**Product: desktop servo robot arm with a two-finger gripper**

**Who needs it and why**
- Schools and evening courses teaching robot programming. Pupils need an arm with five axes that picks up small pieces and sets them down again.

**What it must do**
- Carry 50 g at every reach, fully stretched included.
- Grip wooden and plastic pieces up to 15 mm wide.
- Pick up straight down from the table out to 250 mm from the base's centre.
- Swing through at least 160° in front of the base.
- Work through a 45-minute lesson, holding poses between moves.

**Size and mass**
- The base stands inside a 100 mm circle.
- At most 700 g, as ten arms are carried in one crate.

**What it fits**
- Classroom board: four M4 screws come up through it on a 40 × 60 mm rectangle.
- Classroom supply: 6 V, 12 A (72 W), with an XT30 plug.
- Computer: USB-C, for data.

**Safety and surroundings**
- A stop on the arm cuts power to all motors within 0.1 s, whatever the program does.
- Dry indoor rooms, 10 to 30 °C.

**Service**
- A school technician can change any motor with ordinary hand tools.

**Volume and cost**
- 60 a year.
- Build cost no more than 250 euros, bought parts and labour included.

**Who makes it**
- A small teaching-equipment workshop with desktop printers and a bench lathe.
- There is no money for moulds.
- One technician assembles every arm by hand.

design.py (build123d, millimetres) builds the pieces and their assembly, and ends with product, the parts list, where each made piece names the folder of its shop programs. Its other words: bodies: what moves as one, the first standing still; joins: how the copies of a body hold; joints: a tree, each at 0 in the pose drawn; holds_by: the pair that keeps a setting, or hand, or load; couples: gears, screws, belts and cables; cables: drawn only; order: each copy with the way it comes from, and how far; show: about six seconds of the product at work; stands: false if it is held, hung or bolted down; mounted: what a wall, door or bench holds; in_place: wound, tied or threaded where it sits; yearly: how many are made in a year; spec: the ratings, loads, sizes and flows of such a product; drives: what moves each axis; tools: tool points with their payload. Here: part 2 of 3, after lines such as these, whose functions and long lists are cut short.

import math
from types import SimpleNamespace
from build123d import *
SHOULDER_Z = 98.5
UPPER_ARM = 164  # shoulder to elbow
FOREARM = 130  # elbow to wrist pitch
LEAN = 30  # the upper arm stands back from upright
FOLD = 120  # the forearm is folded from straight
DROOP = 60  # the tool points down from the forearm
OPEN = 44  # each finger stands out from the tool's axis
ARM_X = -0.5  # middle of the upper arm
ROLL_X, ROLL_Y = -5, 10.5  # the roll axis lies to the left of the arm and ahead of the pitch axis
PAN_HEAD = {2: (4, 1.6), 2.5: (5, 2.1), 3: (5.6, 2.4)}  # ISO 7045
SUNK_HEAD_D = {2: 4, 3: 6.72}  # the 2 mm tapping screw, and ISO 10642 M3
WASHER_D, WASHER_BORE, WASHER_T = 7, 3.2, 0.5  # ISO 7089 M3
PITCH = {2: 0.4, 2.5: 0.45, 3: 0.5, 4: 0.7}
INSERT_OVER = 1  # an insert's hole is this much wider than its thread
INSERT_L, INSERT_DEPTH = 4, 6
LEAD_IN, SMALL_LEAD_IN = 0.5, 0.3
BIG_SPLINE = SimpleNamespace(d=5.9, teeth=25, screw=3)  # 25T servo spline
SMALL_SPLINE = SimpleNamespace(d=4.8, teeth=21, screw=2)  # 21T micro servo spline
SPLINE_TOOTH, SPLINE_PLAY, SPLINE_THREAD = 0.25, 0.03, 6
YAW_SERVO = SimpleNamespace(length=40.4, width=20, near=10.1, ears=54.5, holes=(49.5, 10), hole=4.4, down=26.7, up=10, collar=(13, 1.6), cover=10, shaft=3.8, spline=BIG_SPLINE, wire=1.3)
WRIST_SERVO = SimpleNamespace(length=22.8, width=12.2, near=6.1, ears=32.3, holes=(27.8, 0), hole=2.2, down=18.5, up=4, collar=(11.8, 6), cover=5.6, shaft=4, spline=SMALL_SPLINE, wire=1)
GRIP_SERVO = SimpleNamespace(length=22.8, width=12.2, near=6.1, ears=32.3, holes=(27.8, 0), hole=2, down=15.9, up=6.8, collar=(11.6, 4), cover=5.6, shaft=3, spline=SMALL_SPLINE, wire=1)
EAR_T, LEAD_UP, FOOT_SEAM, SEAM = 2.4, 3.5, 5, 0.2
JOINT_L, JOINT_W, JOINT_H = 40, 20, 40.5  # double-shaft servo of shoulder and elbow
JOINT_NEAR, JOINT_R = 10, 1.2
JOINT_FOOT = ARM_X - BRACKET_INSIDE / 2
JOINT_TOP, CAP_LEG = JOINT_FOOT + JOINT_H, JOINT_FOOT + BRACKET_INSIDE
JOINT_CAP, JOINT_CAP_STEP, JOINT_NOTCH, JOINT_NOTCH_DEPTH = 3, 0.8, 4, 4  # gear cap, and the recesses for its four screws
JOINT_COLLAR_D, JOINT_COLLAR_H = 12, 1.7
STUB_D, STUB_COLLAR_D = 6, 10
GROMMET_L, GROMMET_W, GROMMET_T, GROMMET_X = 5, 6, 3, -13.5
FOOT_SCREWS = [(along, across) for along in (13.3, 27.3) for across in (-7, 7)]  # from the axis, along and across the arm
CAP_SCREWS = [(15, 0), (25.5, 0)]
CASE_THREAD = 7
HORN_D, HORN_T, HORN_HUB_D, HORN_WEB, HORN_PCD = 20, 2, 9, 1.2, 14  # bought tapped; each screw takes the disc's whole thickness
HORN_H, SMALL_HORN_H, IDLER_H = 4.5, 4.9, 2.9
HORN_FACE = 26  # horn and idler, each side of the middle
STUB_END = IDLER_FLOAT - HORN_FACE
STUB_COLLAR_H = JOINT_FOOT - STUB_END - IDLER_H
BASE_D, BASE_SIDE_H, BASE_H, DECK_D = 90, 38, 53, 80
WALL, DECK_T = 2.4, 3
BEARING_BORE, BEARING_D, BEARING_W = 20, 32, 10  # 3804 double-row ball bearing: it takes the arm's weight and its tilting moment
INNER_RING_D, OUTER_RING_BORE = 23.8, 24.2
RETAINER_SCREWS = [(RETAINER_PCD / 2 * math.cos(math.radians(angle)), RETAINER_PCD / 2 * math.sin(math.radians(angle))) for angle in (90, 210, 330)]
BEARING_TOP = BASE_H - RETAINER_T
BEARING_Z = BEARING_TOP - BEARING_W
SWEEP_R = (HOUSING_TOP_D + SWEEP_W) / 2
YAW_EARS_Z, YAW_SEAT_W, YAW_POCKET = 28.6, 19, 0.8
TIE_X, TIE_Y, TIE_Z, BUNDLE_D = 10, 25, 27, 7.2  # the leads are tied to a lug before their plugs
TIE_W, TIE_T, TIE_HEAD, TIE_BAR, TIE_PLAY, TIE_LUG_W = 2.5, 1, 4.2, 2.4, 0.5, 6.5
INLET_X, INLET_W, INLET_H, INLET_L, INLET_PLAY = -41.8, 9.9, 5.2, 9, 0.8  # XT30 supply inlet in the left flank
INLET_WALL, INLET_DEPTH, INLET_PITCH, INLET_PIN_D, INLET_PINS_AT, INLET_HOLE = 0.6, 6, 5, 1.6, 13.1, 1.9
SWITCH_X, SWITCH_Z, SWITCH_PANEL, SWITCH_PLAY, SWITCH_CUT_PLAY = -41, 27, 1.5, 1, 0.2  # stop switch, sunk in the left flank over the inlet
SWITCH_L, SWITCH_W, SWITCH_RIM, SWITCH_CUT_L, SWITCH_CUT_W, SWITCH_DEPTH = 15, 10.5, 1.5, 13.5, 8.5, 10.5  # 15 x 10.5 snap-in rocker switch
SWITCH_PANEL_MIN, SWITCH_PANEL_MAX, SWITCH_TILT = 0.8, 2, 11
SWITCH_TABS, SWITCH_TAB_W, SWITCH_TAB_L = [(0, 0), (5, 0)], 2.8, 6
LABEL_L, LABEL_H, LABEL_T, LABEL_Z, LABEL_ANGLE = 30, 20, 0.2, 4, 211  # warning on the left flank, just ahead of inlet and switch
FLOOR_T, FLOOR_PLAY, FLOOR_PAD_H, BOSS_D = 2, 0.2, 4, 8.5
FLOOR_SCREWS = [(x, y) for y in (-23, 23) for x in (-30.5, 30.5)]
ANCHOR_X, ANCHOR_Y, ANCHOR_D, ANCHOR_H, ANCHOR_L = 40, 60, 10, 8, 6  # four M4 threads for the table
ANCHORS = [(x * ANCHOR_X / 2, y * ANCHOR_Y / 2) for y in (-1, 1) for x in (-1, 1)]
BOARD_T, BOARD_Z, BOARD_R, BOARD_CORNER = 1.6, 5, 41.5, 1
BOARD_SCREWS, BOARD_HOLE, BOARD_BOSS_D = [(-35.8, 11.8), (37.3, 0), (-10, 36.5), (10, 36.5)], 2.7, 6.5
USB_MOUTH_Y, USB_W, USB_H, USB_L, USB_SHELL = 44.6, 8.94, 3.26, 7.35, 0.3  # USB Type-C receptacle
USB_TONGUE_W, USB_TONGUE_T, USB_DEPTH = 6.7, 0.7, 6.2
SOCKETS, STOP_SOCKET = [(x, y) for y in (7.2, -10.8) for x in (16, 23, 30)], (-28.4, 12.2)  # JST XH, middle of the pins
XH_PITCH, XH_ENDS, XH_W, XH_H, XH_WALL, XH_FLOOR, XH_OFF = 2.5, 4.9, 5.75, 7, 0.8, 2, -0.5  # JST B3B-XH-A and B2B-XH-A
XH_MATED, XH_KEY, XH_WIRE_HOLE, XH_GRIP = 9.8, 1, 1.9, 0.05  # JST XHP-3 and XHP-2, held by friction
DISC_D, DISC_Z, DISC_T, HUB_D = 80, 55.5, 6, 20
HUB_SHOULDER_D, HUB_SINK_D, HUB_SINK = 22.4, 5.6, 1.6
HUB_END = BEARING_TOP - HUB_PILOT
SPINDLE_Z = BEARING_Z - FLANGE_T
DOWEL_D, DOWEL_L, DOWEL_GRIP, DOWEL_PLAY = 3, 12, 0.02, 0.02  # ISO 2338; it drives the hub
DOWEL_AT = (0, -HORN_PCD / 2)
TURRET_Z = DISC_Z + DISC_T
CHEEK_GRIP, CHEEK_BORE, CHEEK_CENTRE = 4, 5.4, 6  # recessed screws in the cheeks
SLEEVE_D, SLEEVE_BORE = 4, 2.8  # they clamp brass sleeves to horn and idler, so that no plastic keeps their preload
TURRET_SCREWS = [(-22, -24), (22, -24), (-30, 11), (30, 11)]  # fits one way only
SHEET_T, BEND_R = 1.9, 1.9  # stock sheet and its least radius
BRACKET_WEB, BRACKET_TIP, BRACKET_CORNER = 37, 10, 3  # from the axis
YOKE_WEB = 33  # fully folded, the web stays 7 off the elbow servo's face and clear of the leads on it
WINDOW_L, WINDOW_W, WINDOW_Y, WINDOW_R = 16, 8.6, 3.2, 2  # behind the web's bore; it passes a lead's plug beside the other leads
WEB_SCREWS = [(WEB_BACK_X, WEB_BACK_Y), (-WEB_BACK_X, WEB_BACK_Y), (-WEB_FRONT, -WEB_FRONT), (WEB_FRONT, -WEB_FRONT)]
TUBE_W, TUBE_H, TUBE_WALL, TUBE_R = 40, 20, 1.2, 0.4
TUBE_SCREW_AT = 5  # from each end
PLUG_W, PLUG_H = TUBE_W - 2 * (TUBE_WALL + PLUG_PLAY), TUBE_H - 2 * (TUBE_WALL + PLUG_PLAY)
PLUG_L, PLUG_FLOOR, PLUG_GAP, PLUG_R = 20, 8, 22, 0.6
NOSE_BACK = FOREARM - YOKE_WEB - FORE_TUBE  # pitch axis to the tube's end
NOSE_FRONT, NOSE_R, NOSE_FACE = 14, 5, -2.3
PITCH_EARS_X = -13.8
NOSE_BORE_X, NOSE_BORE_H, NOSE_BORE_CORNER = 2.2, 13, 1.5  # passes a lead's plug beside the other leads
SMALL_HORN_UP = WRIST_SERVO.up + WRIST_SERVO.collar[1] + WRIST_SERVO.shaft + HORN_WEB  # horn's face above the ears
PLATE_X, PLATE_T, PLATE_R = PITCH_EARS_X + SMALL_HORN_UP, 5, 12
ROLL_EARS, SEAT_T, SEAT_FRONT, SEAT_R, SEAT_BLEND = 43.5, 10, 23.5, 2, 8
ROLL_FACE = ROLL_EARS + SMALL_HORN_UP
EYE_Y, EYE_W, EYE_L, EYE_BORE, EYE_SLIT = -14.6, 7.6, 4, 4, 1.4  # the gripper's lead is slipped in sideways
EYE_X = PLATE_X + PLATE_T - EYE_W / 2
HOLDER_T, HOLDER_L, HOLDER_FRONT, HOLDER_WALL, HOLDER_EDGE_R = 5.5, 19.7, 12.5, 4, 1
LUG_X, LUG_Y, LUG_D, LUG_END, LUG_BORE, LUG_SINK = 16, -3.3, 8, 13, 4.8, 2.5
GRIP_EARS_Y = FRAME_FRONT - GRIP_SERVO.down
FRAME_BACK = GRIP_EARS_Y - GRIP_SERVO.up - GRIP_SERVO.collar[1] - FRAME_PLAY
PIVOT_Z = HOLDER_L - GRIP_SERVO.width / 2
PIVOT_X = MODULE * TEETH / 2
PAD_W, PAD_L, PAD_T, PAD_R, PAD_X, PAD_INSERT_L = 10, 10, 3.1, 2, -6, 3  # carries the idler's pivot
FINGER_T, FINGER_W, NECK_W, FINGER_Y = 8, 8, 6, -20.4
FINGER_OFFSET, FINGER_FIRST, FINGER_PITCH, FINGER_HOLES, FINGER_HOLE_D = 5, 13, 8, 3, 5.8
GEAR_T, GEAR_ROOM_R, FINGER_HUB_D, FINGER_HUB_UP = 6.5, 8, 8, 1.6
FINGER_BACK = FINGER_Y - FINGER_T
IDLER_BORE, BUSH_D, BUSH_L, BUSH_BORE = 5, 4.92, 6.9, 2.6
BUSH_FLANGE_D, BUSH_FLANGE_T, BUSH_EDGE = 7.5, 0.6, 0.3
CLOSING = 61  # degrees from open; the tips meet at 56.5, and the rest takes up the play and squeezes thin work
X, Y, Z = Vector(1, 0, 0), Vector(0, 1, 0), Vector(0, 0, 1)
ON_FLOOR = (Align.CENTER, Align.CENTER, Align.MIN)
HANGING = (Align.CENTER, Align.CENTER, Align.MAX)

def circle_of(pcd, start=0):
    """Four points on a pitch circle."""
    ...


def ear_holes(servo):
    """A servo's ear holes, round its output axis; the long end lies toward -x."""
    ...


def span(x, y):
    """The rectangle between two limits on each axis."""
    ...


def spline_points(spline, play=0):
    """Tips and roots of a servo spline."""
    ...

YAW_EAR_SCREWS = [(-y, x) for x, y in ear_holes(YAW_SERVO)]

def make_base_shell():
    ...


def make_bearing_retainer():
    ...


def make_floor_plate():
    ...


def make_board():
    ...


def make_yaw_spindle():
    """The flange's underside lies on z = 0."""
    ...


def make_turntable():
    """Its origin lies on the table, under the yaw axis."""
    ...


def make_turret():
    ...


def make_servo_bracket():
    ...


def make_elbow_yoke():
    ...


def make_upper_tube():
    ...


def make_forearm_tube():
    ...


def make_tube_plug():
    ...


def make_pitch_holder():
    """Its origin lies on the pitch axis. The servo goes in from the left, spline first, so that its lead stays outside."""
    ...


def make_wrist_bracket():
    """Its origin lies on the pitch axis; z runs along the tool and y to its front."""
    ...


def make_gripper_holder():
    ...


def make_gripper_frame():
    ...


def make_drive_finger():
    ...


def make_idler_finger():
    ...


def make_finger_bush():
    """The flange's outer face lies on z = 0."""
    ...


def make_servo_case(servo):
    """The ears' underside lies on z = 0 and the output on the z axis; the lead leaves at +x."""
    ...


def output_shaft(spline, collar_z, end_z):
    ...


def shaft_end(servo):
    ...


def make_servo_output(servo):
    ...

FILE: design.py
def make_joint_servo_case():
    """The output lies on the z axis, z = 0 in the middle of the fork; the long end lies toward -x."""
    middle = JOINT_NEAR - JOINT_L / 2
    with BuildPart() as case:
        with BuildSketch(Plane.XY.offset(JOINT_FOOT)):
            with Locations((middle, 0)):
                RectangleRounded(JOINT_L, JOINT_W, JOINT_R)
        extrude(amount=JOINT_H)
        for z, step, height in ((JOINT_FOOT + 1, SEAM, SEAM), (JOINT_TOP - JOINT_CAP, JOINT_CAP_STEP, JOINT_CAP)):  # the foot's seam and the cap's step
            with BuildSketch(Plane.XY.offset(z)):
                with Locations((middle, 0)):
                    Rectangle(JOINT_L, JOINT_W)
                    RectangleRounded(JOINT_L - 2 * step, JOINT_W - 2 * step, JOINT_R, mode=Mode.SUBTRACT)
            extrude(amount=height, mode=Mode.SUBTRACT)
        with BuildSketch(Plane.XY.offset(JOINT_TOP)):
            with Locations((middle, 0)):
                with GridLocations(JOINT_L, JOINT_W, 2, 2):
                    RectangleRounded(2 * JOINT_NOTCH, 2 * JOINT_NOTCH, JOINT_NOTCH / 2)
        extrude(amount=-JOINT_NOTCH_DEPTH, mode=Mode.SUBTRACT)
        with Locations((middle, 0, JOINT_TOP - JOINT_NOTCH_DEPTH)):
            with GridLocations(JOINT_L - JOINT_NOTCH - 2 * SEAM, JOINT_W - JOINT_NOTCH - 2 * SEAM, 2, 2):
                Cylinder(JOINT_NOTCH * 0.4, JOINT_NOTCH_DEPTH / 2, align=ON_FLOOR)
        with Locations((0, 0, JOINT_TOP)):
            Cone(JOINT_COLLAR_D / 2 + LEAD_IN, JOINT_COLLAR_D / 2, JOINT_COLLAR_H, align=ON_FLOOR)
        with Locations((0, 0, JOINT_FOOT)):
            Cone(STUB_COLLAR_D / 2, JOINT_COLLAR_D / 2, STUB_COLLAR_H, align=HANGING)
            Cylinder(STUB_D / 2, JOINT_FOOT - STUB_END, align=HANGING)
        with Locations((JOINT_NEAR + GROMMET_L / 2, 0, GROMMET_X)):
            Box(GROMMET_L, GROMMET_W, GROMMET_T)
        with Locations((0, 0, JOINT_TOP + JOINT_COLLAR_H)):
            Hole(BIG_SPLINE.d / 2 + 0.1, SPLINE_THREAD)
        for screws, thread, z in ((CAP_SCREWS, 3, JOINT_TOP), (FOOT_SCREWS, 2, JOINT_FOOT)):
            with Locations(*[(-along, across, z) for along, across in screws]):
                Cylinder(thread / 2, 2 * CASE_THREAD, mode=Mode.SUBTRACT)
    return case.part


def make_joint_servo_output():
    return output_shaft(BIG_SPLINE, JOINT_TOP + JOINT_COLLAR_H, HORN_FACE - HORN_WEB)


def horn_blank(height, thread):
    """A disc on a hub, with four tapped holes; its face lies on z = 0."""
    with BuildPart() as blank:
        Cylinder(HORN_D / 2, HORN_T, align=HANGING)
        Cylinder(HORN_HUB_D / 2, height, align=HANGING)
        with Locations(*circle_of(HORN_PCD)):
            Hole(thread / 2, HORN_T)
    return blank.part


def make_horn(spline, height, thread):
    with BuildPart() as horn:
        add(horn_blank(height, thread))
        with BuildSketch(Plane.XY.offset(-HORN_WEB)):
            Polygon(*spline_points(spline, SPLINE_PLAY), align=None)
        extrude(amount=-height, mode=Mode.SUBTRACT)
        Hole(spline.screw / 2 + 0.1, height)
    return horn.part


def make_idler():
    with BuildPart() as idler:
        add(horn_blank(IDLER_H, 2.5))
        Hole(STUB_D / 2 + 0.03, IDLER_H)
    return idler.part


def make_usb_socket():
    """It lies on z = 0, with its mouth at y = 0 facing +y."""
    with BuildPart() as socket:
        mouth = Plane((0, 0, USB_H / 2), x_dir=(1, 0, 0), z_dir=(0, -1, 0))
        with BuildSketch(mouth):
            RectangleRounded(USB_W, USB_H, USB_H * 0.45)
        extrude(amount=USB_L)
        with BuildSketch(mouth):
            SlotOverall(USB_W - 2 * USB_SHELL, USB_H - 2 * USB_SHELL)
            Rectangle(USB_TONGUE_W, USB_TONGUE_T, mode=Mode.SUBTRACT)
        extrude(amount=USB_DEPTH, mode=Mode.SUBTRACT)
    return socket.part


def make_power_socket():
    """It lies on z = 0, with its mouth at x = 0 facing -x; the chamfered side keys the plug."""
    with BuildPart() as socket:
        Box(INLET_L, INLET_W, INLET_H, align=(Align.MIN, Align.CENTER, Align.MIN))
        with BuildSketch(Plane.YZ) as mouth:
            add(span((INLET_WALL - INLET_W / 2, INLET_W / 2 - INLET_WALL), (INLET_WALL, INLET_H - INLET_WALL)))
            chamfer(mouth.vertices().group_by(Axis.X)[-1], 2 * INLET_WALL)
        extrude(amount=INLET_DEPTH, dir=X, mode=Mode.SUBTRACT)
        with Locations(*[(INLET_PINS_AT, side * INLET_PITCH / 2, INLET_H / 2 + INLET_PIN_D) for side in (1, -1)]):
            Cylinder(INLET_PIN_D / 2, INLET_H + INLET_PIN_D, align=HANGING)
        with BuildSketch(Plane.YZ.offset(INLET_PINS_AT)):
            with Locations(*[(side * INLET_PITCH / 2, INLET_H / 2) for side in (1, -1)]):
                Circle(INLET_PIN_D * 0.45)
        extrude(amount=INLET_WALL - INLET_PINS_AT)
    return socket.part


def make_switch_housing():
    with BuildPart() as housing:
        with Locations((0, 0, SWITCH_RIM / 2)):
            Box(SWITCH_L, SWITCH_W, SWITCH_RIM)
        fillet(housing.edges().filter_by(Axis.Z), 1)
        chamfer(housing.faces().sort_by(Axis.Z)[-1].edges(), 0.5)
        with Locations((0, 0, -SWITCH_DEPTH / 2)):
            Box(SWITCH_CUT_L - 0.3, SWITCH_CUT_W - 0.3, SWITCH_DEPTH)
        with BuildSketch(Plane.XZ):  # snap wedges at both ends; their slopes take every panel thickness
            end = SWITCH_CUT_L / 2 - 0.2
            Polygon((end, -SWITCH_PANEL_MIN), (end + 0.75, -SWITCH_PANEL_MAX - 0.4), (end, -SWITCH_DEPTH * 0.65), align=None)
            mirror(about=Plane.YZ)
        extrude(amount=SWITCH_CUT_W * 0.22, both=True)
        with Locations((0, 0, -2.5 - SWITCH_L / 10)):  # well for the rocker
            Box(SWITCH_CUT_L - 2.3, SWITCH_CUT_W - 1.7, SWITCH_L, align=(Align.CENTER, Align.CENTER, Align.MIN), mode=Mode.SUBTRACT)
        with Locations(Location((0, 0, SWITCH_RIM / 2), (90, 0, 0))):
            Cylinder(0.65, SWITCH_CUT_W - 0.8, mode=Mode.SUBTRACT)  # the rocker's pivots snap in here
        with Locations(*[(x, y, -SWITCH_DEPTH - SWITCH_TAB_L / 2) for x, y in SWITCH_TABS]):
            Box(0.8, SWITCH_TAB_W, SWITCH_TAB_L)
        with Locations(*[Location((x, y, -SWITCH_DEPTH - SWITCH_TAB_L * 0.6), (0, 90, 0)) for x, y in SWITCH_TABS]):
            Cylinder(SWITCH_TAB_W / 7, 2, mode=Mode.SUBTRACT)
    return housing.part


def make_switch_rocker():
    r, slope = SWITCH_CUT_L / 2 - 1.3, math.tan(math.radians(SWITCH_TILT))
    top = SWITCH_RIM / 2 + 0.3  # height of the V's bottom above the pivot
    with BuildPart() as level:
        with BuildSketch(Plane.XZ):
            Circle(r)
            Polygon((0, top), (r, top + r * slope), (r, -2), (-r, -2), (-r, top + r * slope), align=None, mode=Mode.INTERSECT)
        extrude(amount=SWITCH_CUT_W / 2 - 1, both=True)
        with Locations(Location((0, 0, 0), (90, 0, 0))):
            Cylinder(0.6, SWITCH_CUT_W - 0.9)
        with BuildSketch(Plane(Location((0.55 * r, 0, top + 0.55 * r * slope), (0, -SWITCH_TILT, 0)))):
            Rectangle(r * 0.4, 0.6)  # I: on
        extrude(amount=-0.2, mode=Mode.SUBTRACT)
        with BuildSketch(Plane(Location((-0.55 * r, 0, top + 0.55 * r * slope), (0, SWITCH_TILT, 0)))):
            Circle(r * 0.2)  # O: off
            Circle(r * 0.2 - 0.5, mode=Mode.SUBTRACT)
        extrude(amount=-0.2, mode=Mode.SUBTRACT)
    with BuildPart() as rocker:
        with Locations(Location((0, 0, SWITCH_RIM / 2), (0, -SWITCH_TILT, 0))):
            add(level.part)
    return rocker.part


def xh_length(pins):
    return (pins - 1) * XH_PITCH + XH_ENDS


def xh_pins(pins):
    """Where the pins lie along y, from the first to the last."""
    return [((pins - 1) / 2 - k) * XH_PITCH for k in range(pins)]


def keyed_section(pins, grip=0):
    """The plug's section: two ribs on one side let it in one way only."""
    with BuildSketch() as section:
        with Locations((XH_OFF, 0)):
            Rectangle(XH_W - 2 * XH_WALL + grip, xh_length(pins) - 2 * XH_WALL + grip)
        with Locations(*[(XH_OFF + XH_W / 2, side * xh_pins(pins)[0]) for side in (1, -1)]):
            Rectangle(XH_WALL, XH_KEY, align=(Align.MAX, Align.CENTER))
    return section.sketch


def make_lead_socket(pins):
    """It stands on z = 0, over the middle of its pins."""
    with BuildPart() as socket:
        with Locations((XH_OFF, 0)):
            Box(XH_W, xh_length(pins), XH_H, align=ON_FLOOR)
        extrude(Plane.XY.offset(XH_FLOOR) * keyed_section(pins), amount=XH_H, dir=(0, 0, 1), mode=Mode.SUBTRACT)
    return socket.part


def make_lead_plug(pins):
    """Drawn as it sits in its socket."""
    with BuildPart() as plug:
        extrude(Plane.XY.offset(XH_FLOOR) * keyed_section(pins, XH_GRIP), amount=XH_MATED - XH_FLOOR, dir=(0, 0, 1))
        with Locations((XH_OFF, 0, XH_MATED)):
            Box(XH_W, xh_length(pins), XH_WALL, align=HANGING)
        with Locations(*[(0, y, XH_MATED) for y in xh_pins(pins)]):
            Hole(XH_WIRE_HOLE / 2, XH_MATED - XH_H)
    return plug.part


def make_cable_tie():
    """It runs round the bundle on the z axis, and round the lug's bar on the +x side."""
    with BuildPart() as tie:
        with BuildSketch():
            for grow, mode in ((TIE_T, Mode.ADD), (0, Mode.SUBTRACT)):
                Circle(BUNDLE_D / 2 + grow, mode=mode)
                Rectangle(BUNDLE_D / 2 + TIE_BAR + grow, BUNDLE_D + 2 * grow, align=(Align.MIN, Align.CENTER), mode=mode)
        extrude(amount=TIE_W / 2, both=True)
        with Locations((0, -BUNDLE_D / 2, 0)):
            Box(TIE_HEAD, TIE_HEAD, TIE_HEAD, align=(Align.CENTER, Align.MAX, Align.CENTER))
    return tie.part


def make_warning_label():
    """It lies bent round the z axis, as on the base, with its middle toward +x."""
    half = BASE_D / 2 * math.sin(LABEL_L / BASE_D)
    with BuildPart() as label:
        with BuildSketch():
            Circle(BASE_D / 2 + LABEL_T)
            Circle(BASE_D / 2, mode=Mode.SUBTRACT)
            add(span((0, BASE_D), (-half, half)), mode=Mode.INTERSECT)
        extrude(amount=LABEL_H, dir=(0, 0, 1))
    return label.part


def make_ring(bore, outside, width):
    with BuildPart() as ring:
        Cylinder(outside / 2, width, align=ON_FLOOR)
        Cylinder(bore / 2, width, align=ON_FLOOR, mode=Mode.SUBTRACT)
    return ring.part


def make_insert(thread, length=INSERT_L):
    with BuildPart() as insert:
        Cylinder((thread + INSERT_OVER) / 2, length, align=HANGING)
        Hole(thread / 2, length)
    return insert.part


def cross_recess(head_d, thread):
    with BuildSketch() as cross:
        Rectangle(head_d * 0.55, thread / 5)
        Rectangle(thread / 5, head_d * 0.55)
    return cross.sketch


def make_pan_screw(thread, length):
    head_d, head_h = PAN_HEAD[thread]
    with BuildPart() as screw:
        Cylinder(head_d / 2, head_h, align=ON_FLOOR)
        fillet(screw.edges().group_by(Axis.Z)[-1], head_h * 0.55)
        Cylinder(thread / 2, length, align=HANGING)
        with BuildSketch(Plane.XY.offset(head_h)):
            add(cross_recess(head_d, thread))
        extrude(amount=-head_h * 0.6, mode=Mode.SUBTRACT)
    return screw.part


def make_sunk_screw(thread, length, tapping=False):
    with BuildPart() as screw:
        Cone(thread / 2, SUNK_HEAD_D[thread] / 2, (SUNK_HEAD_D[thread] - thread) / 2, align=HANGING)
        Cylinder(thread / 2, length, align=HANGING)
        with BuildSketch():
            if tapping:
                add(cross_recess(SUNK_HEAD_D[thread], thread))
            else:
                RegularPolygon(thread / 3, 6, major_radius=False)
        extrude(amount=-thread * 0.37, mode=Mode.SUBTRACT)
    return screw.part


def make_dowel():
    with BuildPart() as dowel:
        Cylinder(DOWEL_D / 2, DOWEL_L, align=ON_FLOOR)
        chamfer(dowel.edges().filter_by(GeomType.CIRCLE), SMALL_LEAD_IN)
    return dowel.part


# ================================================================ where the links stand
TABLE = Location()
SHOULDER = Pos(0, 0, SHOULDER_Z) * Rot(-LEAN, 0, 0)  # z along the upper arm, y to its back
ELBOW = SHOULDER * Pos(0, 0, UPPER_ARM) * Rot(180, 0, 0)  # z back toward the shoulder, y to the upper arm's front
FORE = SHOULDER * Pos(0, 0, UPPER_ARM) * Rot(FOLD, 0, 0)  # z along the forearm, y up
NOSE = FORE * Pos(0, 0, FOREARM)
WRIST = NOSE * Rot(DROOP, 0, 0)  # z along the tool, y to its front
HAND = WRIST * Pos(ROLL_X, ROLL_Y, ROLL_FACE)


def on(frame, at, z_dir, x_dir=None):
    """A place in a link's frame, with its z axis along z_dir."""
    return frame * Location(Plane(at, x_dir=x_dir or (Y if abs(z_dir.X) else X), z_dir=z_dir))


def round_face(face, start=0):
    """The four screw places on a horn's pitch circle."""
    return [face * Pos(*point) for point in circle_of(HORN_PCD, start)]


def both_sides(frame, half, z=0):
    """A place on the right and on the left face of something, looking outward."""
    return [on(frame, (side * half, 0, z), side * X) for side in (1, -1)]


YAW_AT = on(TABLE, (0, 0, YAW_EARS_Z), Z, Y)
JOINT_AT = [on(frame, (0, 0, 0), X, -Z) for frame in (SHOULDER, ELBOW)]
PITCH_AT = on(NOSE, (PITCH_EARS_X, 0, 0), X, Z)
ROLL_AT = on(WRIST, (ROLL_X, ROLL_Y, ROLL_EARS), Z, Y)
GRIP_AT = on(HAND, (PIVOT_X, GRIP_EARS_Y, PIVOT_Z), -Y, X)
CHEEKS = [face * Rot(0, 0, 45) for face in both_sides(Pos(0, 0, SHOULDER_Z), HORN_FACE)]
YOKE_LEGS = both_sides(FORE, HORN_FACE)
PITCH_HORN = on(WRIST, (PLATE_X, 0, 0), X)
ROLL_HORN = HAND * Rot(0, 0, 45)
PLUGS = [SHOULDER * Pos(ARM_X, 0, BRACKET_WEB), ELBOW * Pos(ARM_X, 0, BRACKET_WEB), FORE * Pos(0, 0, YOKE_WEB)]
TUBE_ENDS = [*PLUGS, NOSE * Pos(0, 0, -NOSE_BACK) * Rot(180, 0, 0)]
DRIVE_FINGER = on(HAND, (PIVOT_X, FINGER_BACK, PIVOT_Z), Y, -X) * Rot(0, 0, OPEN)
IDLER_FINGER = on(HAND, (-PIVOT_X, FINGER_BACK, PIVOT_Z), Y, -X) * Rot(0, 0, -OPEN)
IDLER_PAD = on(HAND, (-PIVOT_X, FRAME_BACK - PAD_T, PIVOT_Z), -Y)
SOCKET_AT = [Pos(*point, BOARD_Z + BOARD_T) for point in SOCKETS]
STOP_SOCKET_AT = Pos(*STOP_SOCKET, BOARD_Z + BOARD_T)
SWITCH_AT = on(TABLE, (SWITCH_X, 0, SWITCH_Z), -X, Z)
ROCKER_AT = SWITCH_AT * Pos(0, 0, SWITCH_RIM / 2) * Rot(0, 2 * SWITCH_TILT, 0) * Pos(0, 0, -SWITCH_RIM / 2)  # switched on
EAR_SCREW_AT = [place * Pos(*point) for place in (PITCH_AT * Rot(180, 0, 0), ROLL_AT * Pos(0, 0, EAR_T)) for point in ear_holes(WRIST_SERVO)]
TIE_AT = on(TABLE, (TIE_X, TIE_Y, TIE_Z), X)
LABEL_AT = Pos(0, 0, LABEL_Z) * Rot(0, 0, LABEL_ANGLE)
BUSH_END = IDLER_PAD * Pos(0, 0, BUSH_L + BUSH_FLANGE_T)


if __name__ == "__main__":
    bracket, plug, idler = make_servo_bracket(), make_tube_plug(), make_idler()
    horn, small_horn = make_horn(BIG_SPLINE, HORN_H, 2.5), make_horn(SMALL_SPLINE, SMALL_HORN_H, 2)
    joint_case, joint_output = make_joint_servo_case(), make_joint_servo_output()
    wrist_case, wrist_output = make_servo_case(WRIST_SERVO), make_servo_output(WRIST_SERVO)
    insert_m25, insert_m3, insert_m4 = make_insert(2.5), make_insert(3), make_insert(4, ANCHOR_L)
    m2x6, m2x8, m2x10 = (make_pan_screw(2, length) for length in (6, 8, 10))
    m25x4, m25x6, m25x10, m25x16 = (make_pan_screw(2.5, length) for length in (4, 6, 10, 16))
    m3x6, m3x8 = (make_pan_screw(3, length) for length in (6, 8))
    ear_screw, lug_screw, retainer_screw = make_pan_screw(2, 7), make_pan_screw(2, 10), make_sunk_screw(2, 8, tapping=True)
    sunk_m3x8, sunk_m3x10 = make_sunk_screw(3, 8), make_sunk_screw(3, 10)
    washer, sleeve = make_ring(WASHER_BORE, WASHER_D, WASHER_T), make_ring(SLEEVE_BORE, SLEEVE_D, CHEEK_GRIP)
    socket, lead_plug = make_lead_socket(3), make_lead_plug(3)
    assembly = Compound(children=[
        TABLE * make_base_shell(),  # Base shell-1
        TABLE * make_floor_plate(),  # Floor plate-1
        Pos(0, 0, BOARD_Z) * make_board(),  # Controller board-1
        Pos(0, USB_MOUTH_Y, BOARD_Z + BOARD_T) * make_usb_socket(),  # USB socket-1
        *[place * socket for place in SOCKET_AT],  # Servo socket
        *[place * lead_plug for place in SOCKET_AT],  # Servo plug
        Pos(INLET_X, 0, BOARD_Z + BOARD_T) * make_power_socket(),  # Power socket-1
        STOP_SOCKET_AT * make_lead_socket(2),  # Stop socket-1
        STOP_SOCKET_AT * make_lead_plug(2),  # Stop plug-1
        SWITCH_AT * make_switch_housing(),  # Stop switch housing-1
        ROCKER_AT * make_switch_rocker(),  # Stop switch rocker-1
        TIE_AT * make_cable_tie(),  # Cable tie-1
        LABEL_AT * make_warning_label(),  # Warning label-1
        YAW_AT * make_servo_case(YAW_SERVO),  # Yaw servo case-1
        Pos(0, 0, YAW_EARS_Z) * make_servo_output(YAW_SERVO),  # Yaw servo output-1
        Pos(0, 0, BEARING_Z) * make_ring(OUTER_RING_BORE, BEARING_D, BEARING_W),  # Bearing outer ring-1
        Pos(0, 0, BEARING_Z) * make_ring(BEARING_BORE, INNER_RING_D, BEARING_W),  # Bearing inner ring-1
        Pos(0, 0, BEARING_TOP) * make_bearing_retainer(),  # Bearing retainer-1
        Pos(0, 0, SPINDLE_Z) * make_yaw_spindle(),  # Yaw spindle-1
        Pos(*DOWEL_AT, HUB_END - DOWEL_L / 2) * make_dowel(),  # Hub dowel-1
        TABLE * make_turntable(),  # Turntable disc-1
        Pos(0, 0, TURRET_Z) * make_turret(),  # Fork turret-1
        *[place * joint_case for place in JOINT_AT],  # Joint servo case
        *[face * Pos(0, 0, -HORN_FACE) * joint_output for face in (CHEEKS[0], YOKE_LEGS[0])],  # Joint servo output
        *[face * horn for face in (CHEEKS[0], YOKE_LEGS[0])],  # Horn
        *[face * idler for face in (CHEEKS[1], YOKE_LEGS[1])],  # Idler disc
        *[frame * bracket for frame in (SHOULDER, ELBOW)],  # Servo bracket
        *[place * plug for place in PLUGS],  # Tube plug
        PLUGS[0] * make_upper_tube(),  # Upper arm tube-1
        FORE * make_elbow_yoke(),  # Elbow yoke-1
        PLUGS[2] * make_forearm_tube(),  # Forearm tube-1
        NOSE * make_pitch_holder(),  # Pitch servo holder-1
        *[place * wrist_case for place in (PITCH_AT, ROLL_AT)],  # Wrist servo case
        *[face * Pos(0, 0, -SMALL_HORN_UP) * wrist_output for face in (PITCH_HORN, ROLL_HORN)],  # Wrist servo output
        *[face * small_horn for face in (PITCH_HORN, ROLL_HORN)],  # Micro horn
        WRIST * make_wrist_bracket(),  # Wrist bracket-1
        HAND * make_gripper_holder(),  # Gripper holder-1
        HAND * make_gripper_frame(),  # Gripper frame-1
        GRIP_AT * make_servo_case(GRIP_SERVO),  # Gripper servo case-1
        DRIVE_FINGER * Pos(0, 0, GRIP_EARS_Y - FINGER_BACK) * Rot(180, 0, 0) * make_servo_output(GRIP_SERVO),  # Gripper servo output-1
        DRIVE_FINGER * make_drive_finger(),  # Drive finger-1
        IDLER_FINGER * make_idler_finger(),  # Idler finger-1
        BUSH_END * Rot(180, 0, 0) * make_finger_bush(),  # Finger bush-1
        *[on(TABLE, (*point, FLOOR_PAD_H), -Z) * insert_m3 for point in FLOOR_SCREWS],  # Insert M3
        *[on(TABLE, (*point, YAW_EARS_Z + EAR_T), -Z) * insert_m3 for point in YAW_EAR_SCREWS],  # Insert M3
        *[on(TABLE, (*point, TURRET_Z), -Z) * insert_m3 for point in TURRET_SCREWS],  # Insert M3
        *[place * insert_m3 for end in TUBE_ENDS for place in both_sides(end, PLUG_W / 2, TUBE_SCREW_AT)],  # Insert M3
        *[on(TABLE, (*point, BOARD_Z + BOARD_T), -Z) * insert_m25 for point in BOARD_SCREWS],  # Insert M2.5
        IDLER_PAD * make_insert(2.5, PAD_INSERT_L),  # Pivot insert-1
        *[on(end, (*point, 0), -Z) * insert_m25 for end in PLUGS for point in WEB_SCREWS],  # Insert M2.5
        *[Pos(*point, ANCHOR_H) * insert_m4 for point in ANCHORS],  # Anchor insert
        *[on(TABLE, (*point, 0), -Z) * sunk_m3x8 for point in FLOOR_SCREWS],  # Floor screw
        *[on(TABLE, (*point, BOARD_Z), -Z) * m25x6 for point in BOARD_SCREWS],  # Board screw
        *[on(TABLE, (*point, YAW_EARS_Z), -Z) * washer for point in YAW_EAR_SCREWS],  # Washer
        *[on(TABLE, (*point, YAW_EARS_Z - WASHER_T), -Z) * m3x8 for point in YAW_EAR_SCREWS],  # Yaw servo screw
        *[on(TABLE, (*point, DISC_Z), -Z) * sunk_m3x10 for point in TURRET_SCREWS],  # Turret screw
        *[Pos(*point, BASE_H) * retainer_screw for point in RETAINER_SCREWS],  # Retainer screw
        *[Pos(*point, TURRET_Z - HUB_SINK) * m25x16 for point in circle_of(HORN_PCD, 45)],  # Hub screw
        *[place * sleeve for face in CHEEKS for place in round_face(face)],  # Cheek sleeve
        *[face * m3x6 for face in (CHEEKS[0], YOKE_LEGS[0])],  # Horn screw
        *[place * Pos(0, 0, CHEEK_GRIP) * m25x6 for face in CHEEKS for place in round_face(face)],  # Cheek screw
        *[place * Pos(0, 0, SHEET_T) * m25x4 for face in YOKE_LEGS for place in round_face(face)],  # Yoke screw
        *[on(frame, (CAP_LEG + SHEET_T, across, along), X) * m3x8 for frame in (SHOULDER, ELBOW) for along, across in CAP_SCREWS],  # Cap screw
        *[on(frame, (JOINT_FOOT - SHEET_T, across, along), -X) * m2x6 for frame in (SHOULDER, ELBOW) for along, across in FOOT_SCREWS],  # Case screw
        *[on(end, (*point, -SHEET_T), -Z) * m25x6 for end in PLUGS for point in WEB_SCREWS],  # Web screw
        *[place * m3x6 for end in TUBE_ENDS for place in both_sides(end, TUBE_W / 2, TUBE_SCREW_AT)],  # Tube screw
        *[place * ear_screw for place in EAR_SCREW_AT],  # Ear screw
        *[place * Pos(0, 0, grip) * m2x8 for face, grip in ((PITCH_HORN, PLATE_T), (ROLL_HORN, HOLDER_T)) for place in round_face(face)],  # Wrist screw
        *[place * m2x10 for place in (PITCH_HORN * Pos(0, 0, PLATE_T), ROLL_HORN * Pos(0, 0, HOLDER_T), DRIVE_FINGER * Rot(180, 0, 0))],  # Spline screw
        *[HAND * Pos(side * LUG_X, LUG_Y, LUG_END - LUG_SINK) * lug_screw for side in (1, -1)],  # Lug screw
        BUSH_END * m25x10,  # Pivot screw-1
    ])


# ================================================================ the product
def point(frame, *at):
    return [round(v, 3) for v in (frame * Pos(*at)).position]


def way(frame, direction):
    return [round(v, 5) for v in (frame * Pos(direction)).position - frame.position]


def named(piece, first, last=None):
    return [f"{piece}-{k}" for k in range(first, (last or first) + 1)]


def put(copies, frame, direction, travel):
    return {"put": [copies] if isinstance(copies, str) else copies, "from": way(frame, direction), "travel": travel}


def put_sides(piece, first, frame, travel):
    """A copy from the right, and the next from the left."""
    return [put(f"{piece}-{first + k}", frame, side * X, travel) for k, side in enumerate((1, -1))]


def tapped(thread, at, z_from, z_to):
    return {"male": False, "d": thread, "pitch": PITCH[thread], "from": [*at, z_from], "to": [*at, z_to]}


def printed(folder, finish="#c2c2ca plastic"):
    return {"folder": folder, "material": "PETG", "finish": finish}


def servo_pieces(name, bought, finish, grams, spline, end, shaft="brass", holes=()):
    return {f"{name} case": {"bought": bought, "material": "pa6, glass-filled", "finish": finish, "grams": grams[0], "threads": list(holes)},
            f"{name} output": {"bought": bought, "material": shaft, "finish": "brass" if shaft == "brass" else "white plastic", "grams": grams[1], "threads": [tapped(spline.screw, (0, 0), end, end - SPLINE_THREAD)]}}

def disc_piece(bought, thread):
    return {"bought": bought, "material": "aluminium", "finish": "aluminium", "grams": 1.9, "threads": [tapped(thread, at, 0, -HORN_T) for at in circle_of(HORN_PCD)]}


def hinge(name, carrier, moves, frame, at, axis, limits=None):
    return {"name": name, "type": "hinge", "on": carrier, "moves": moves, "at": point(frame, *at), "axis": way(frame, axis), **({"range": limits} if limits else {})}


def drive(joint, servo, copy, stall, speed):
    """A hobby servo bears a third of its stall torque in steady use."""
    return {"joint": joint, "by": [f"{servo} case-{copy}", f"{servo} output-{copy}"], "rated": round(stall / 3, 2), "peak": stall, "speed": speed}


def plug_steps(k, carrier):
    """A plug gets its inserts, and a web is screwed to it from between the legs."""
    return [{"put": [f"Tube plug-{k + 1}"]}, *put_sides("Insert M3", 13 + 2 * k, PLUGS[k], 20), put(named("Insert M2.5", 5 + 4 * k, 8 + 4 * k), PLUGS[k], -Z, 15),
            put(carrier, PLUGS[k], -Z, 15), put(named("Web screw", 4 * k + 1, 4 * k + 4), PLUGS[k], -Z, 50)]


def joint_servo_steps(k, frame):
    """A double-shaft servo goes between its bracket's legs, over the leads, and gets its horn and idler; the idler is pushed home."""
    return [put([f"Joint servo case-{k + 1}", f"Joint servo output-{k + 1}"], frame, -Z, 50),
            put(named("Cap screw", 2 * k + 1, 2 * k + 2), frame, X, 15), put(named("Case screw", 4 * k + 1, 4 * k + 4), frame, -X, 15),
            put(f"Horn-{k + 1}", frame, X, 15), put(f"Idler disc-{k + 1}", frame, -X, 15)]


LANE = 2.8  # leads side by side
UNDER_WEB = (JOINT_L - JOINT_NEAR + BRACKET_WEB - SHEET_T) / 2  # between a servo's end and the web
ON_FACE = JOINT_W / 2 + 2.2  # along a joint servo's face
SERVICE_Z, SERVICE_R, SERVICE_L = 29, 5, 9  # slack with which the plugs reach the board while it is held 40 under its seats
SERVICE_X = {1: 24.5, 2: 28, 3: 14, 4: 17.5, 5: 21}  # where each socket's loop lies
CORES = ("#e07818", "#b41414", "#4a2410")  # pulse, supply, ground


def stops(body, frame, *points):
    """Points of a lead on one body, each with its heading, in that link's frame."""
    return [(body, Vector(point(frame, *at)), Vector(way(frame, Vector(heading).normalized()))) for at, heading in points]


def lane(k):
    """Where a lead lies across a web's window."""
    return (k - 3.5) * LANE


def past_servo(frame, k):
    """From a joint servo's face, round its end and into the web's window."""
    x = ARM_X + lane(k)
    return stops("upper arm", frame, ((x, ON_FACE, UNDER_WEB - 5), Z), ((x, WINDOW_Y + 4, UNDER_WEB), -Y), ((x, WINDOW_Y, UNDER_WEB + 4), Z), ((x, WINDOW_Y, BRACKET_WEB + PLUG_L), Z))


def backward(points):
    return [(body, at, -heading) for body, at, heading in reversed(points)]


def service_loop(from_x, x, y):
    """Past a socket toward the front, down, and back over it."""
    return [((from_x, y - SERVICE_L, SERVICE_Z + SERVICE_R), -Y), ((from_x, y - SERVICE_L - SERVICE_R, SERVICE_Z), -Z), (((from_x + x) / 2, y - SERVICE_L, SERVICE_Z - SERVICE_R), Y)]


def to_socket(k):
    """Round the shoulder's slack loop, through disc and deck, round the yaw's slack loop, through the tie and round a service loop to the servo's socket."""
    x, (sx, sy), loop_x = (k - 3) * LANE, SOCKETS[k], SERVICE_X[k]
    tied = Vector(0, 0, BUNDLE_D / 2 - LANE / 2).rotate(Axis.X, 144 * k) + Vector(TIE_X, TIE_Y, TIE_Z)
    return [*stops("turret", TABLE, ((x, -2, 65), Y), ((x, SWEEP_R - 6, 66), Y), ((x, SWEEP_R, TURRET_Z - 1), -Z), ((x, SWEEP_R, BASE_H - 2 * DECK_T), -Z)),
            *stops("base", TABLE, ((x / 2 - 20, tied.Y + 1, 30), -Z), (tied - X * 19 - Z * 7, X), (tied - X * TIE_LUG_W / 2, X), (tied + X * TIE_LUG_W / 2, X),
                   ((loop_x / 2 + 10, 19, tied.Z + 2), -Y), ((loop_x, 10, SERVICE_Z + SERVICE_R), -Y), *service_loop(loop_x, sx, sy))]


def down_upper_arm(k):
    """Through both webs and the tube, and down the back of the shoulder servo into the turret."""
    x = ARM_X + lane(k)
    return [*past_servo(ELBOW, k), *backward(past_servo(SHOULDER, k)), *stops("upper arm", SHOULDER, ((x, ON_FACE, -10), -Z)), *stops("turret", TABLE, ((x, -10, 73), -Z)), *to_socket(k)]


def down_forearm(k):
    """Through the forearm, round a slack loop inside the yoke, and onto the elbow servo's face."""
    x, y = lane(k), (k - 4) * LANE
    return [*stops("forearm", NOSE, ((NOSE_BORE_X, y, -NOSE_BACK), -Z), ((NOSE_BORE_X, y, -NOSE_BACK - PLUG_L), -Z)),
            *stops("forearm", FORE, ((x, WINDOW_Y, YOKE_WEB + PLUG_L), -Z), ((x, WINDOW_Y, YOKE_WEB - SHEET_T), -Z), ((x + 9, 1, 22), X)),
            *stops("upper arm", ELBOW, ((x + 18, 17, 1), (0, -0.6, -1)), ((x + 9, ON_FACE, -3), -X), ((ARM_X + x, ON_FACE, 8), Z)), *down_upper_arm(k)]


def under_wrist(x, drop):
    """The slack loop of the wrist pitch."""
    return stops("forearm", NOSE, ((x, -drop, -17), -Z), ((x, 11 - drop, -29), Y), ((x, -11, -18.5), (0, 1, 0.4)), ((x, -5, -17.5), Y))


def into_plug(place, y):
    return stops("base", place, *[((0, y, z), -Z) for z in (XH_MATED + 3, XH_H)])


def wire(d, colour, *through):
    return {"d": d, "finish": f"{colour} rubber", "through": [[body, point(TABLE, *at), way(TABLE, heading)] for part in through for body, at, heading in part]}


def stop_wire(tab, y):
    """From a tab of the stop switch, where it is soldered and sleeved, round a service loop to the plug."""
    x, low = -18 + y, SERVICE_Z - 2 * SERVICE_R
    return wire(1.3, CORES[1], stops("base", SWITCH_AT, ((tab, 0, -SWITCH_DEPTH - SWITCH_TAB_L), -Z)),
                stops("base", TABLE, ((x, -6, SWITCH_Z + tab), -Y), ((x, -SERVICE_L - 2 * SERVICE_R, (SWITCH_Z + tab + low) / 2), -Z), ((x, -SERVICE_L, low), Y),
                      ((x, STOP_SOCKET[1] + y - 6, low + SERVICE_R), Y), ((-23.5, STOP_SOCKET[1] + y, low + SERVICE_R), -X)), into_plug(STOP_SOCKET_AT, y))


def lead(k, d, outlet, *through):
    cables = []
    for core, colour in enumerate(CORES):
        run, last = [], outlet[0][2]
        side = Plane((0, 0, 0), z_dir=last).x_dir
        for body, at, heading in [*outlet, *[stop for part in through for stop in part]]:
            side, last = side - (last + heading) * side.dot(heading) / (1 + last.dot(heading)), heading
            run.append((body, at + side.rotate(Axis((0, 0, 0), heading), 120 * core) * d / math.sqrt(3), heading))
        cables.append(wire(d, colour, run, into_plug(SOCKET_AT[k], xh_pins(3)[core])))
    return cables


def outlet(body, place, servo):
    return stops(body, place, ((servo.near, 0, LEAD_UP - servo.down), X))


GROMMET_END = -JOINT_NEAR - GROMMET_L / 2
# Servo rail: 6 V from a 12 A bench or plug-in supply, which is left out, through the XT30 inlet J8 (15 A), a 12 A fuse and the switch Q1 (3 milliohm).
# Logic rail: 5 V, 30 mA, from the same inlet through a diode, a store and a regulator. The USB-C socket J1 carries data only.
# Each servo holds its driver and potentiometer, and hangs on a three-core lead (pulse, supply, ground) with a keyed 3 A plug and a resettable fuse:
#   J2 yaw: 2 A at stall; J3 shoulder, J4 elbow: 2.6 A each; J5 wrist pitch, J6 wrist roll: 1.2 A each; J7 gripper: 1 A.
#   All six stalled draw 10.6 A and still see 5.2 V or more; holding the payload at full reach draws about 3 A.
# Stop: the rocker switch hangs on J9, in Q1's gate line. Switched off, or with a wire broken, it cuts all servos in 15 ms whatever the controller does.
#   The controller reads the rail, and leaves it off after a stop until it is told again. There is no brake: the arm sinks against its gears.
# The controller reads the gripper's current at the shunt R8, and stops closing at a third of the stall current.
# Each lead is made up to length in one run and gets its plug before its servo is fitted; every window and slot on its way passes that plug.
# Each joint has a loop that is longer than its range takes up, and each plug reaches the board outside the shell
CABLES = [
    *[stop_wire(tab, y) for (tab, _), y in zip(SWITCH_TABS, reversed(xh_pins(2)))],
    *lead(0, YAW_SERVO.wire, outlet("base", YAW_AT, YAW_SERVO), stops("base", TABLE, ((0, 13.8, 9.5), Z), ((0, 13.8, 16), Z), ((6, 13.8, 23), X), ((11.5, 11, 25), (1, -0.6, 0)))),
    *lead(1, YAW_SERVO.wire, stops("upper arm", SHOULDER, ((GROMMET_X, GROMMET_W / 2, GROMMET_END), Y)), stops("turret", TABLE, ((GROMMET_X, 2, 80), -Z), ((-10, -9, 71), -Z)), to_socket(1)),
    *lead(2, YAW_SERVO.wire, stops("upper arm", ELBOW, ((GROMMET_X, GROMMET_W / 2, GROMMET_END), Y)),
          stops("upper arm", ELBOW, ((GROMMET_X, 7.5, GROMMET_END), Y), ((GROMMET_X, ON_FACE, -7.5), Z), ((ARM_X + lane(2), ON_FACE, 14), Z)), down_upper_arm(2)),
    *lead(3, WRIST_SERVO.wire, outlet("forearm", PITCH_AT, WRIST_SERVO),
          stops("forearm", NOSE, ((-29, -4, 10.6), -Y), ((-29, -8, 6), -Z), ((-29, -8, -7), -Z), ((-22, -11.5, -14), X), ((-4.5, -12.5, -16), X), ((1, -7.5, -17.5), Y)), down_forearm(3)),
    *lead(4, WRIST_SERVO.wire, outlet("wrist", ROLL_AT, WRIST_SERVO),
          stops("wrist", WRIST, ((ROLL_X, 21, 25), -Z), ((ROLL_X, 16.5, 21), -Y), ((-1.5, -10, 21), -Y)), under_wrist(1.5, 37), down_forearm(4)),
    *lead(5, GRIP_SERVO.wire, outlet("hand", GRIP_AT, GRIP_SERVO),
          stops("hand", HAND, ((16, 4.8, 9), -Z), ((16, 4.8, 2), -Z), ((15, -0.5, -3.2), -Y), ((13, -24, -2), -Y), ((10, -35, -10), -Z)),
          stops("wrist", WRIST, ((EYE_X, EYE_Y, ROLL_EARS - SEAT_T + EYE_L), -Z), ((EYE_X, EYE_Y, ROLL_EARS - SEAT_T), -Z)), under_wrist(4, 46), down_forearm(5)),
]

BOARD_SOCKETS = ["USB socket-1", "Power socket-1", "Stop socket-1", *named("Servo socket", 1, 6)]

product = {
    "name": "Desktop servo robot arm with gripper",
    "yearly": 60,
    "pieces": {
        "Base shell": printed("base_shell"),
        "Floor plate": printed("floor_plate"),
        "Controller board": {"folder": "controller_board", "material": "FR4", "finish": "green"},
        "Bearing retainer": printed("bearing_retainer"),
        "Yaw spindle": {"folder": "yaw_spindle", "material": "aluminium 6061-T6", "finish": "aluminium"},
        "Turntable disc": printed("turntable", "#b4b414 plastic"),
        "Fork turret": printed("turret"),
        "Servo bracket": {"folder": "servo_bracket", "material": "aluminium 5052-H32", "finish": "aluminium"},
        "Elbow yoke": {"folder": "elbow_yoke", "material": "aluminium 5052-H32", "finish": "aluminium"},
        "Upper arm tube": {"folder": "upper_tube", "material": "aluminium 6063-T6", "finish": "aluminium"},
        "Forearm tube": {"folder": "forearm_tube", "material": "aluminium 6063-T6", "finish": "aluminium"},
        "Tube plug": printed("tube_plug"),
        "Pitch servo holder": printed("pitch_holder"),
        "Wrist bracket": printed("wrist_bracket"),
        "Gripper holder": printed("gripper_holder"),
        "Gripper frame": printed("gripper_frame", "#56565a plastic"),
        "Drive finger": printed("drive_finger"),
        "Idler finger": printed("idler_finger"),
        "Finger bush": {"folder": "finger_bush", "material": "brass C360", "finish": "brass"},
        **servo_pieces("Yaw servo", "hobby servo MG996R 55 g, metal gears, 180 deg, 1 N m", "black plastic", (53.8, 1.2), BIG_SPLINE, shaft_end(YAW_SERVO)),
        **servo_pieces("Joint servo", "hobby servo RDS3225, double shaft 40 x 20 x 40.5, digital, metal gears, 180 deg, 2.4 N m", "black plastic", (60, 1.2), BIG_SPLINE, HORN_FACE - HORN_WEB,
                       holes=[*[tapped(3, (-along, across), JOINT_TOP, JOINT_TOP - CASE_THREAD) for along, across in CAP_SCREWS],
                              *[tapped(2, (-along, across), JOINT_FOOT, JOINT_FOOT + CASE_THREAD) for along, across in FOOT_SCREWS]]),
        **servo_pieces("Wrist servo", "hobby servo MG92B 14 g, metal gears, ball bearings, 180 deg, 0.3 N m", "#2c2c36 plastic", (13.1, 0.7), SMALL_SPLINE, shaft_end(WRIST_SERVO)),
        **servo_pieces("Gripper servo", "hobby servo SG92R 9 g, carbon-filled acetal gears, 180 deg, 0.24 N m", "#0a0ac8 plastic", (8.8, 0.2), SMALL_SPLINE, shaft_end(GRIP_SERVO), shaft="pom"),
        "Horn": disc_piece("round aluminium horn 25T, 20 mm, 4 x M2.5 on 14", 2.5),
        "Idler disc": disc_piece("round aluminium idler disc, bore 6, 20 mm, 4 x M2.5 on 14", 2.5),
        "Micro horn": disc_piece("round aluminium horn 21T, 20 mm, 4 x M2 on 14", 2),
        "USB socket": {"bought": "USB-C receptacle GCT USB4105, 5 A", "material": "stainless steel", "finish": "stainless steel", "grams": 0.6},
        "Servo socket": {"bought": "connector JST B3B-XH-A, 3 A", "material": "pa6", "finish": "white plastic", "grams": 0.3},
        "Servo plug": {"bought": "connector JST XHP-3 with crimp contacts, 3 A", "material": "pa6", "finish": "white plastic", "grams": 0.3},
        "Power socket": {"bought": "connector Amass XT30PW-M, 15 A", "material": "pa6", "finish": "yellow plastic", "grams": 1.2},
        "Stop socket": {"bought": "connector JST B2B-XH-A, 3 A", "material": "pa6", "finish": "white plastic", "grams": 0.2},
        "Stop plug": {"bought": "connector JST XHP-2 with crimp contacts, 3 A", "material": "pa6", "finish": "white plastic", "grams": 0.2},
        **{f"Stop switch {part}": {"bought": "rectangular rocker switch 15 x 10.5, cut-out 13.5 x 8.5, 1-pole, 3 A", "material": "pa66", "finish": f"{colour} plastic", "grams": grams}
           for part, colour, grams in (("housing", "black", 1.4), ("rocker", "red", 0.5))},
        "Cable tie": {"bought": "cable tie 2.5 x 100", "material": "pa6", "finish": "black plastic", "grams": 0.1},
        "Warning label": {"bought": "self-adhesive nylon cloth label 30 x 20, printed SCREW DOWN BEFORE PLUGGING IN", "material": "pa6", "finish": "yellow plastic", "grams": 0.1},
        **{f"Bearing {ring} ring": {"bought": "double-row angular contact ball bearing 3804-2RS, 20 x 32 x 10", "material": "bearing steel", "finish": "ground steel", "grams": grams}
           for ring, grams in (("outer", 14), ("inner", 8))},
        "Hub dowel": {"bought": "ISO2338 3x12"},
        "Cheek sleeve": {"bought": "knurled brass compression limiter for M2.5, 4 x 2.8 x 4", "material": "brass", "finish": "brass", "grams": 0.2},
        "Insert M3": {"bought": "INSERT M3x4"},
        "Insert M2.5": {"bought": "INSERT M2.5x4"},
        "Pivot insert": {"bought": "INSERT M2.5x3"},
        "Anchor insert": {"bought": "INSERT M4x6"},
        "Washer": {"bought": "ISO7089 M3"},
        "Floor screw": {"bought": "ISO10642 M3x8"},
        "Turret screw": {"bought": "ISO10642 M3x10"},
        "Board screw": {"bought": "ISO7045 M2.5x6"},
        "Cheek screw": {"bought": "ISO7045 M2.5x6"},
        "Yoke screw": {"bought": "ISO7045 M2.5x4"},
        "Pivot screw": {"bought": "ISO7045 M2.5x10"},
        "Hub screw": {"bought": "ISO7045 M2.5x16"},
        "Horn screw": {"bought": "ISO7045 M3x6"},
        "Cap screw": {"bought": "ISO7045 M3x8"},
        "Tube screw": {"bought": "ISO7045 M3x6"},
        "Yaw servo screw": {"bought": "ISO7045 M3x8"},
        "Web screw": {"bought": "ISO7045 M2.5x6"},
        "Case screw": {"bought": "ISO7045 M2x6"},
        "Wrist screw": {"bought": "ISO7045 M2x8"},
        "Spline screw": {"bought": "ISO7045 M2x10"},
        "Retainer screw": {"bought": "WOOD 2x8"},
        "Ear screw": {"bought": "TAPPING 2x7"},
        "Lug screw": {"bought": "TAPPING 2x10"},
    },
    "bodies": {
        "base": ["Base shell-1"],
        "turret": ["Turntable disc-1", "Fork turret-1", "Yaw servo output-1", "Bearing inner ring-1", "Yaw spindle-1", "Hub dowel-1", "Joint servo output-1", "Idler disc-1", "Horn-1", "Horn screw-1",
                   *named("Insert M3", 9, 12), *named("Turret screw", 1, 4), *named("Hub screw", 1, 4), *named("Cheek sleeve", 1, 8), *named("Cheek screw", 1, 8)],
        "upper arm": ["Upper arm tube-1", *named("Joint servo case", 1, 2), *named("Servo bracket", 1, 2), *named("Tube plug", 1, 2), *named("Insert M3", 13, 16), *named("Insert M2.5", 5, 12),
                      *named("Cap screw", 1, 4), *named("Case screw", 1, 8), *named("Web screw", 1, 8), *named("Tube screw", 1, 4)],
        "forearm": ["Forearm tube-1", "Elbow yoke-1", "Tube plug-3", "Pitch servo holder-1", "Wrist servo case-1", "Joint servo output-2", "Horn-2", "Horn screw-2", "Idler disc-2",
                    *named("Insert M3", 17, 20), *named("Insert M2.5", 13, 16), *named("Yoke screw", 1, 8), *named("Web screw", 9, 12), *named("Tube screw", 5, 8), *named("Ear screw", 1, 2)],
        "wrist": ["Wrist bracket-1", "Wrist servo output-1", "Micro horn-1", "Wrist servo case-2", "Spline screw-1", *named("Wrist screw", 1, 4), *named("Ear screw", 3, 4)],
        "hand": ["Gripper holder-1", "Gripper frame-1", "Wrist servo output-2", "Micro horn-2", "Gripper servo case-1", "Finger bush-1", "Pivot screw-1", "Pivot insert-1", "Spline screw-2",
                 *named("Wrist screw", 5, 8), *named("Lug screw", 1, 2)],
        "drive finger": ["Drive finger-1", "Gripper servo output-1", "Spline screw-3"],
        "idler finger": ["Idler finger-1"],
        "rocker": ["Stop switch rocker-1"],
    },
    # Screws into spindle, horns, idlers and output shafts get threadlocker, which is listed as no join
    "joins": [
        ["Bearing outer ring-1", "Base shell-1", "press"],
        ["Bearing inner ring-1", "Yaw spindle-1", "press"],
        ["Hub dowel-1", "Yaw spindle-1", "press"],
        # each plug is bedded in epoxy in its tube, and the two side screws hold it while that cures and after
        *[[plug, link, "glue"] for plug, link in zip([*named("Tube plug", 1, 3), "Pitch servo holder-1"], ["Upper arm tube-1"] * 2 + ["Forearm tube-1"] * 2)],
        ["Stop switch housing-1", "Base shell-1", "snap"],
        ["Warning label-1", "Base shell-1", "glue"],
        # the knurled inserts and sleeves are melted in with a hot iron, not pressed cold
        *[[insert, "Base shell-1", "press"] for insert in named("Insert M3", 1, 8) + named("Insert M2.5", 1, 4)],
        *[[insert, "Floor plate-1", "press"] for insert in named("Anchor insert", 1, 4)],
        *[[insert, "Fork turret-1", "press"] for insert in named("Insert M3", 9, 12) + named("Cheek sleeve", 1, 8)],
        *[[insert, host, "press"] for k, host in enumerate([*named("Tube plug", 1, 3), "Pitch servo holder-1"]) for insert in named("Insert M3", 13 + 2 * k, 14 + 2 * k)],
        *[[insert, host, "press"] for k, host in enumerate(named("Tube plug", 1, 3)) for insert in named("Insert M2.5", 5 + 4 * k, 8 + 4 * k)],
        ["Pivot insert-1", "Gripper frame-1", "press"],
        ["Cable tie-1", "Base shell-1", "tie"],
        *[[socket, "Controller board-1", "solder"] for socket in BOARD_SOCKETS],
        # the plugs hold by the friction of contacts and keys, and pull out by hand
        *[[plug, socket, "press"] for plug, socket in zip(named("Servo plug", 1, 6), named("Servo socket", 1, 6))],
        ["Stop plug-1", "Stop socket-1", "press"],
    ],
    # The ranges are the controller's limits within the servos' 180 degrees; it must also keep the hand off base and table
    "joints": [
        hinge("yaw", "base", "turret", TABLE, (0, 0, BEARING_Z + BEARING_W / 2), Z, [-90, 90]),
        hinge("shoulder", "turret", "upper arm", SHOULDER, (0, 0, 0), X, [LEAN - 35, LEAN + 90]),
        hinge("elbow", "upper arm", "forearm", FORE, (0, 0, 0), X, [-20 - FOLD, 130 - FOLD]),
        hinge("wrist pitch", "forearm", "wrist", NOSE, (NOSE_FACE, 0, 0), X, [-90 - DROOP, 90 - DROOP]),
        hinge("wrist roll", "wrist", "hand", HAND, (0, 0, -SMALL_HORN_H), Z, [-90, 90]),
        hinge("grip", "hand", "drive finger", DRIVE_FINGER, (0, 0, FINGER_T), -Z, [0, CLOSING]),
        hinge("idler", "hand", "idler finger", IDLER_FINGER, (0, 0, GEAR_T / 2), -Z, [-CLOSING, 0]),
        {**hinge("stop", "base", "rocker", ROCKER_AT, (0, 0, SWITCH_RIM / 2), -Y, [0, 2 * SWITCH_TILT]), "holds_by": ["Stop switch housing-1", "Stop switch rocker-1"]},
    ],
    "couples": [{"follows": "idler", "drive": "grip", "ratio": -1, "between": ["Idler finger-1", "Drive finger-1"]}],
    # Stall torque and free speed on the 6 V rail, less what leads and fuses drop.
    # Stretched level with the payload, the arm asks 0.72 N m of the shoulder, 0.26 of the elbow and 0.075 of the wrist pitch.
    "drives": [
        drive("yaw", "Yaw servo", 1, 1, 300),
        drive("shoulder", "Joint servo", 1, 2.4, 270),
        drive("elbow", "Joint servo", 2, 2.4, 270),
        drive("wrist pitch", "Wrist servo", 1, 0.3, 600),
        drive("wrist roll", "Wrist servo", 2, 0.3, 600),
        drive("grip", "Gripper servo", 1, 0.24, 500),
    ],
    # At its rated torque each finger presses 1.4 N, and the pair holds 0.8 N by friction. The straight fingers lift work to 20 wide; wider work is wedged out.
    # The finger teeth bear 4 MPa in such a grip, 12 with the servo stalled on the work, and 25 if it stalls on the idler alone.
    # the tool point lies in the air between the finger tips and moves with the frame
    "tools": [{"on": "Gripper frame-1", "at": point(HAND, 0, FINGER_Y - FINGER_T / 2, PIVOT_Z + FINGER_FIRST + 2 * FINGER_PITCH), "payload_kg": 0.05}],
    "cables": CABLES,
    # Each servo is centred before its horn goes on. The arm is built from the hand inward, so that each lead is drawn through open windows, plug first.
    "order": [
        {"put": ["Base shell-1"]},
        put(named("Insert M3", 1, 8) + named("Insert M2.5", 1, 4), TABLE, -Z, 45),
        put(["Stop switch housing-1", "Stop switch rocker-1"], TABLE, -X, 30),
        put("Warning label-1", LABEL_AT, X, 15),
        {"group": "yaw bearing", "steps": [{"put": ["Yaw spindle-1"]}, put("Hub dowel-1", TABLE, Z, 15), put(["Bearing outer ring-1", "Bearing inner ring-1"], TABLE, Z, 25)]},
        put("@yaw bearing", TABLE, Z, 20),
        put("Bearing retainer-1", TABLE, Z, 15),
        put(named("Retainer screw", 1, 3), TABLE, Z, 15),
        # the spindle's spline centres the yaw servo, and its ears are screwed down where they then lie
        put(["Yaw servo case-1", "Yaw servo output-1"], TABLE, -Z, 55),
        put(named("Washer", 1, 4), TABLE, -Z, 35),
        put(named("Yaw servo screw", 1, 4), TABLE, -Z, 45),
        {"group": "turntable", "steps": [{"put": ["Fork turret-1"]}, put(named("Cheek sleeve", 1, 4), TABLE, X, 20), put(named("Cheek sleeve", 5, 8), TABLE, -X, 20),
                                         put(named("Insert M3", 9, 12), TABLE, -Z, 15), put("Turntable disc-1", TABLE, -Z, 20), put(named("Turret screw", 1, 4), TABLE, -Z, 25)]},
        put("@turntable", TABLE, Z, 25),
        put(named("Hub screw", 1, 4), TABLE, Z, 75),
        {"group": "gripper", "steps": [{"put": ["Gripper frame-1"]}, put("Pivot insert-1", HAND, -Y, 15), put(["Gripper servo case-1", "Gripper servo output-1"], HAND, -Z, 25),
                                       put("Drive finger-1", HAND, -Y, 15), put("Spline screw-3", HAND, -Y, 15),
                                       put("Idler finger-1", HAND, -Y, 15), put("Finger bush-1", HAND, -Y, 15), put("Pivot screw-1", HAND, -Y, 15)]},
        {"group": "holder", "steps": [{"put": ["Gripper holder-1"]}, put("Micro horn-2", HAND, -Z, 15), put(named("Wrist screw", 5, 8), HAND, Z, 30)]},
        {"group": "wrist", "steps": [{"put": ["Wrist bracket-1"]}, put(["Wrist servo case-2", "Wrist servo output-2"], WRIST, -X, 30), put(named("Ear screw", 3, 4), WRIST, Z, 25),
                                     put("Micro horn-1", WRIST, -X, 15), put(named("Wrist screw", 1, 4), WRIST, X, 15),
                                     put("@holder", HAND, Z, 20), put("Spline screw-2", HAND, Z, 30), put("@gripper", HAND, Z, 30), put(named("Lug screw", 1, 2), HAND, Z, 30)]},
        {"group": "nose", "steps": [{"put": ["Pitch servo holder-1"]}, *put_sides("Insert M3", 19, NOSE, 20)]},
        {"group": "forearm", "steps": [*plug_steps(2, "Elbow yoke-1"), put("Forearm tube-1", FORE, Z, 30), *put_sides("Tube screw", 5, FORE, 15),
                                       put("@nose", FORE, Z, 30), *put_sides("Tube screw", 7, FORE, 15),
                                       put(["Wrist servo case-1", "Wrist servo output-1"], NOSE, -X, 35), put(named("Ear screw", 1, 2), NOSE, -X, 35),
                                       put("@wrist", WRIST, X, 60), put("Spline screw-1", WRIST, X, 20)]},  # the three leads now go through the forearm
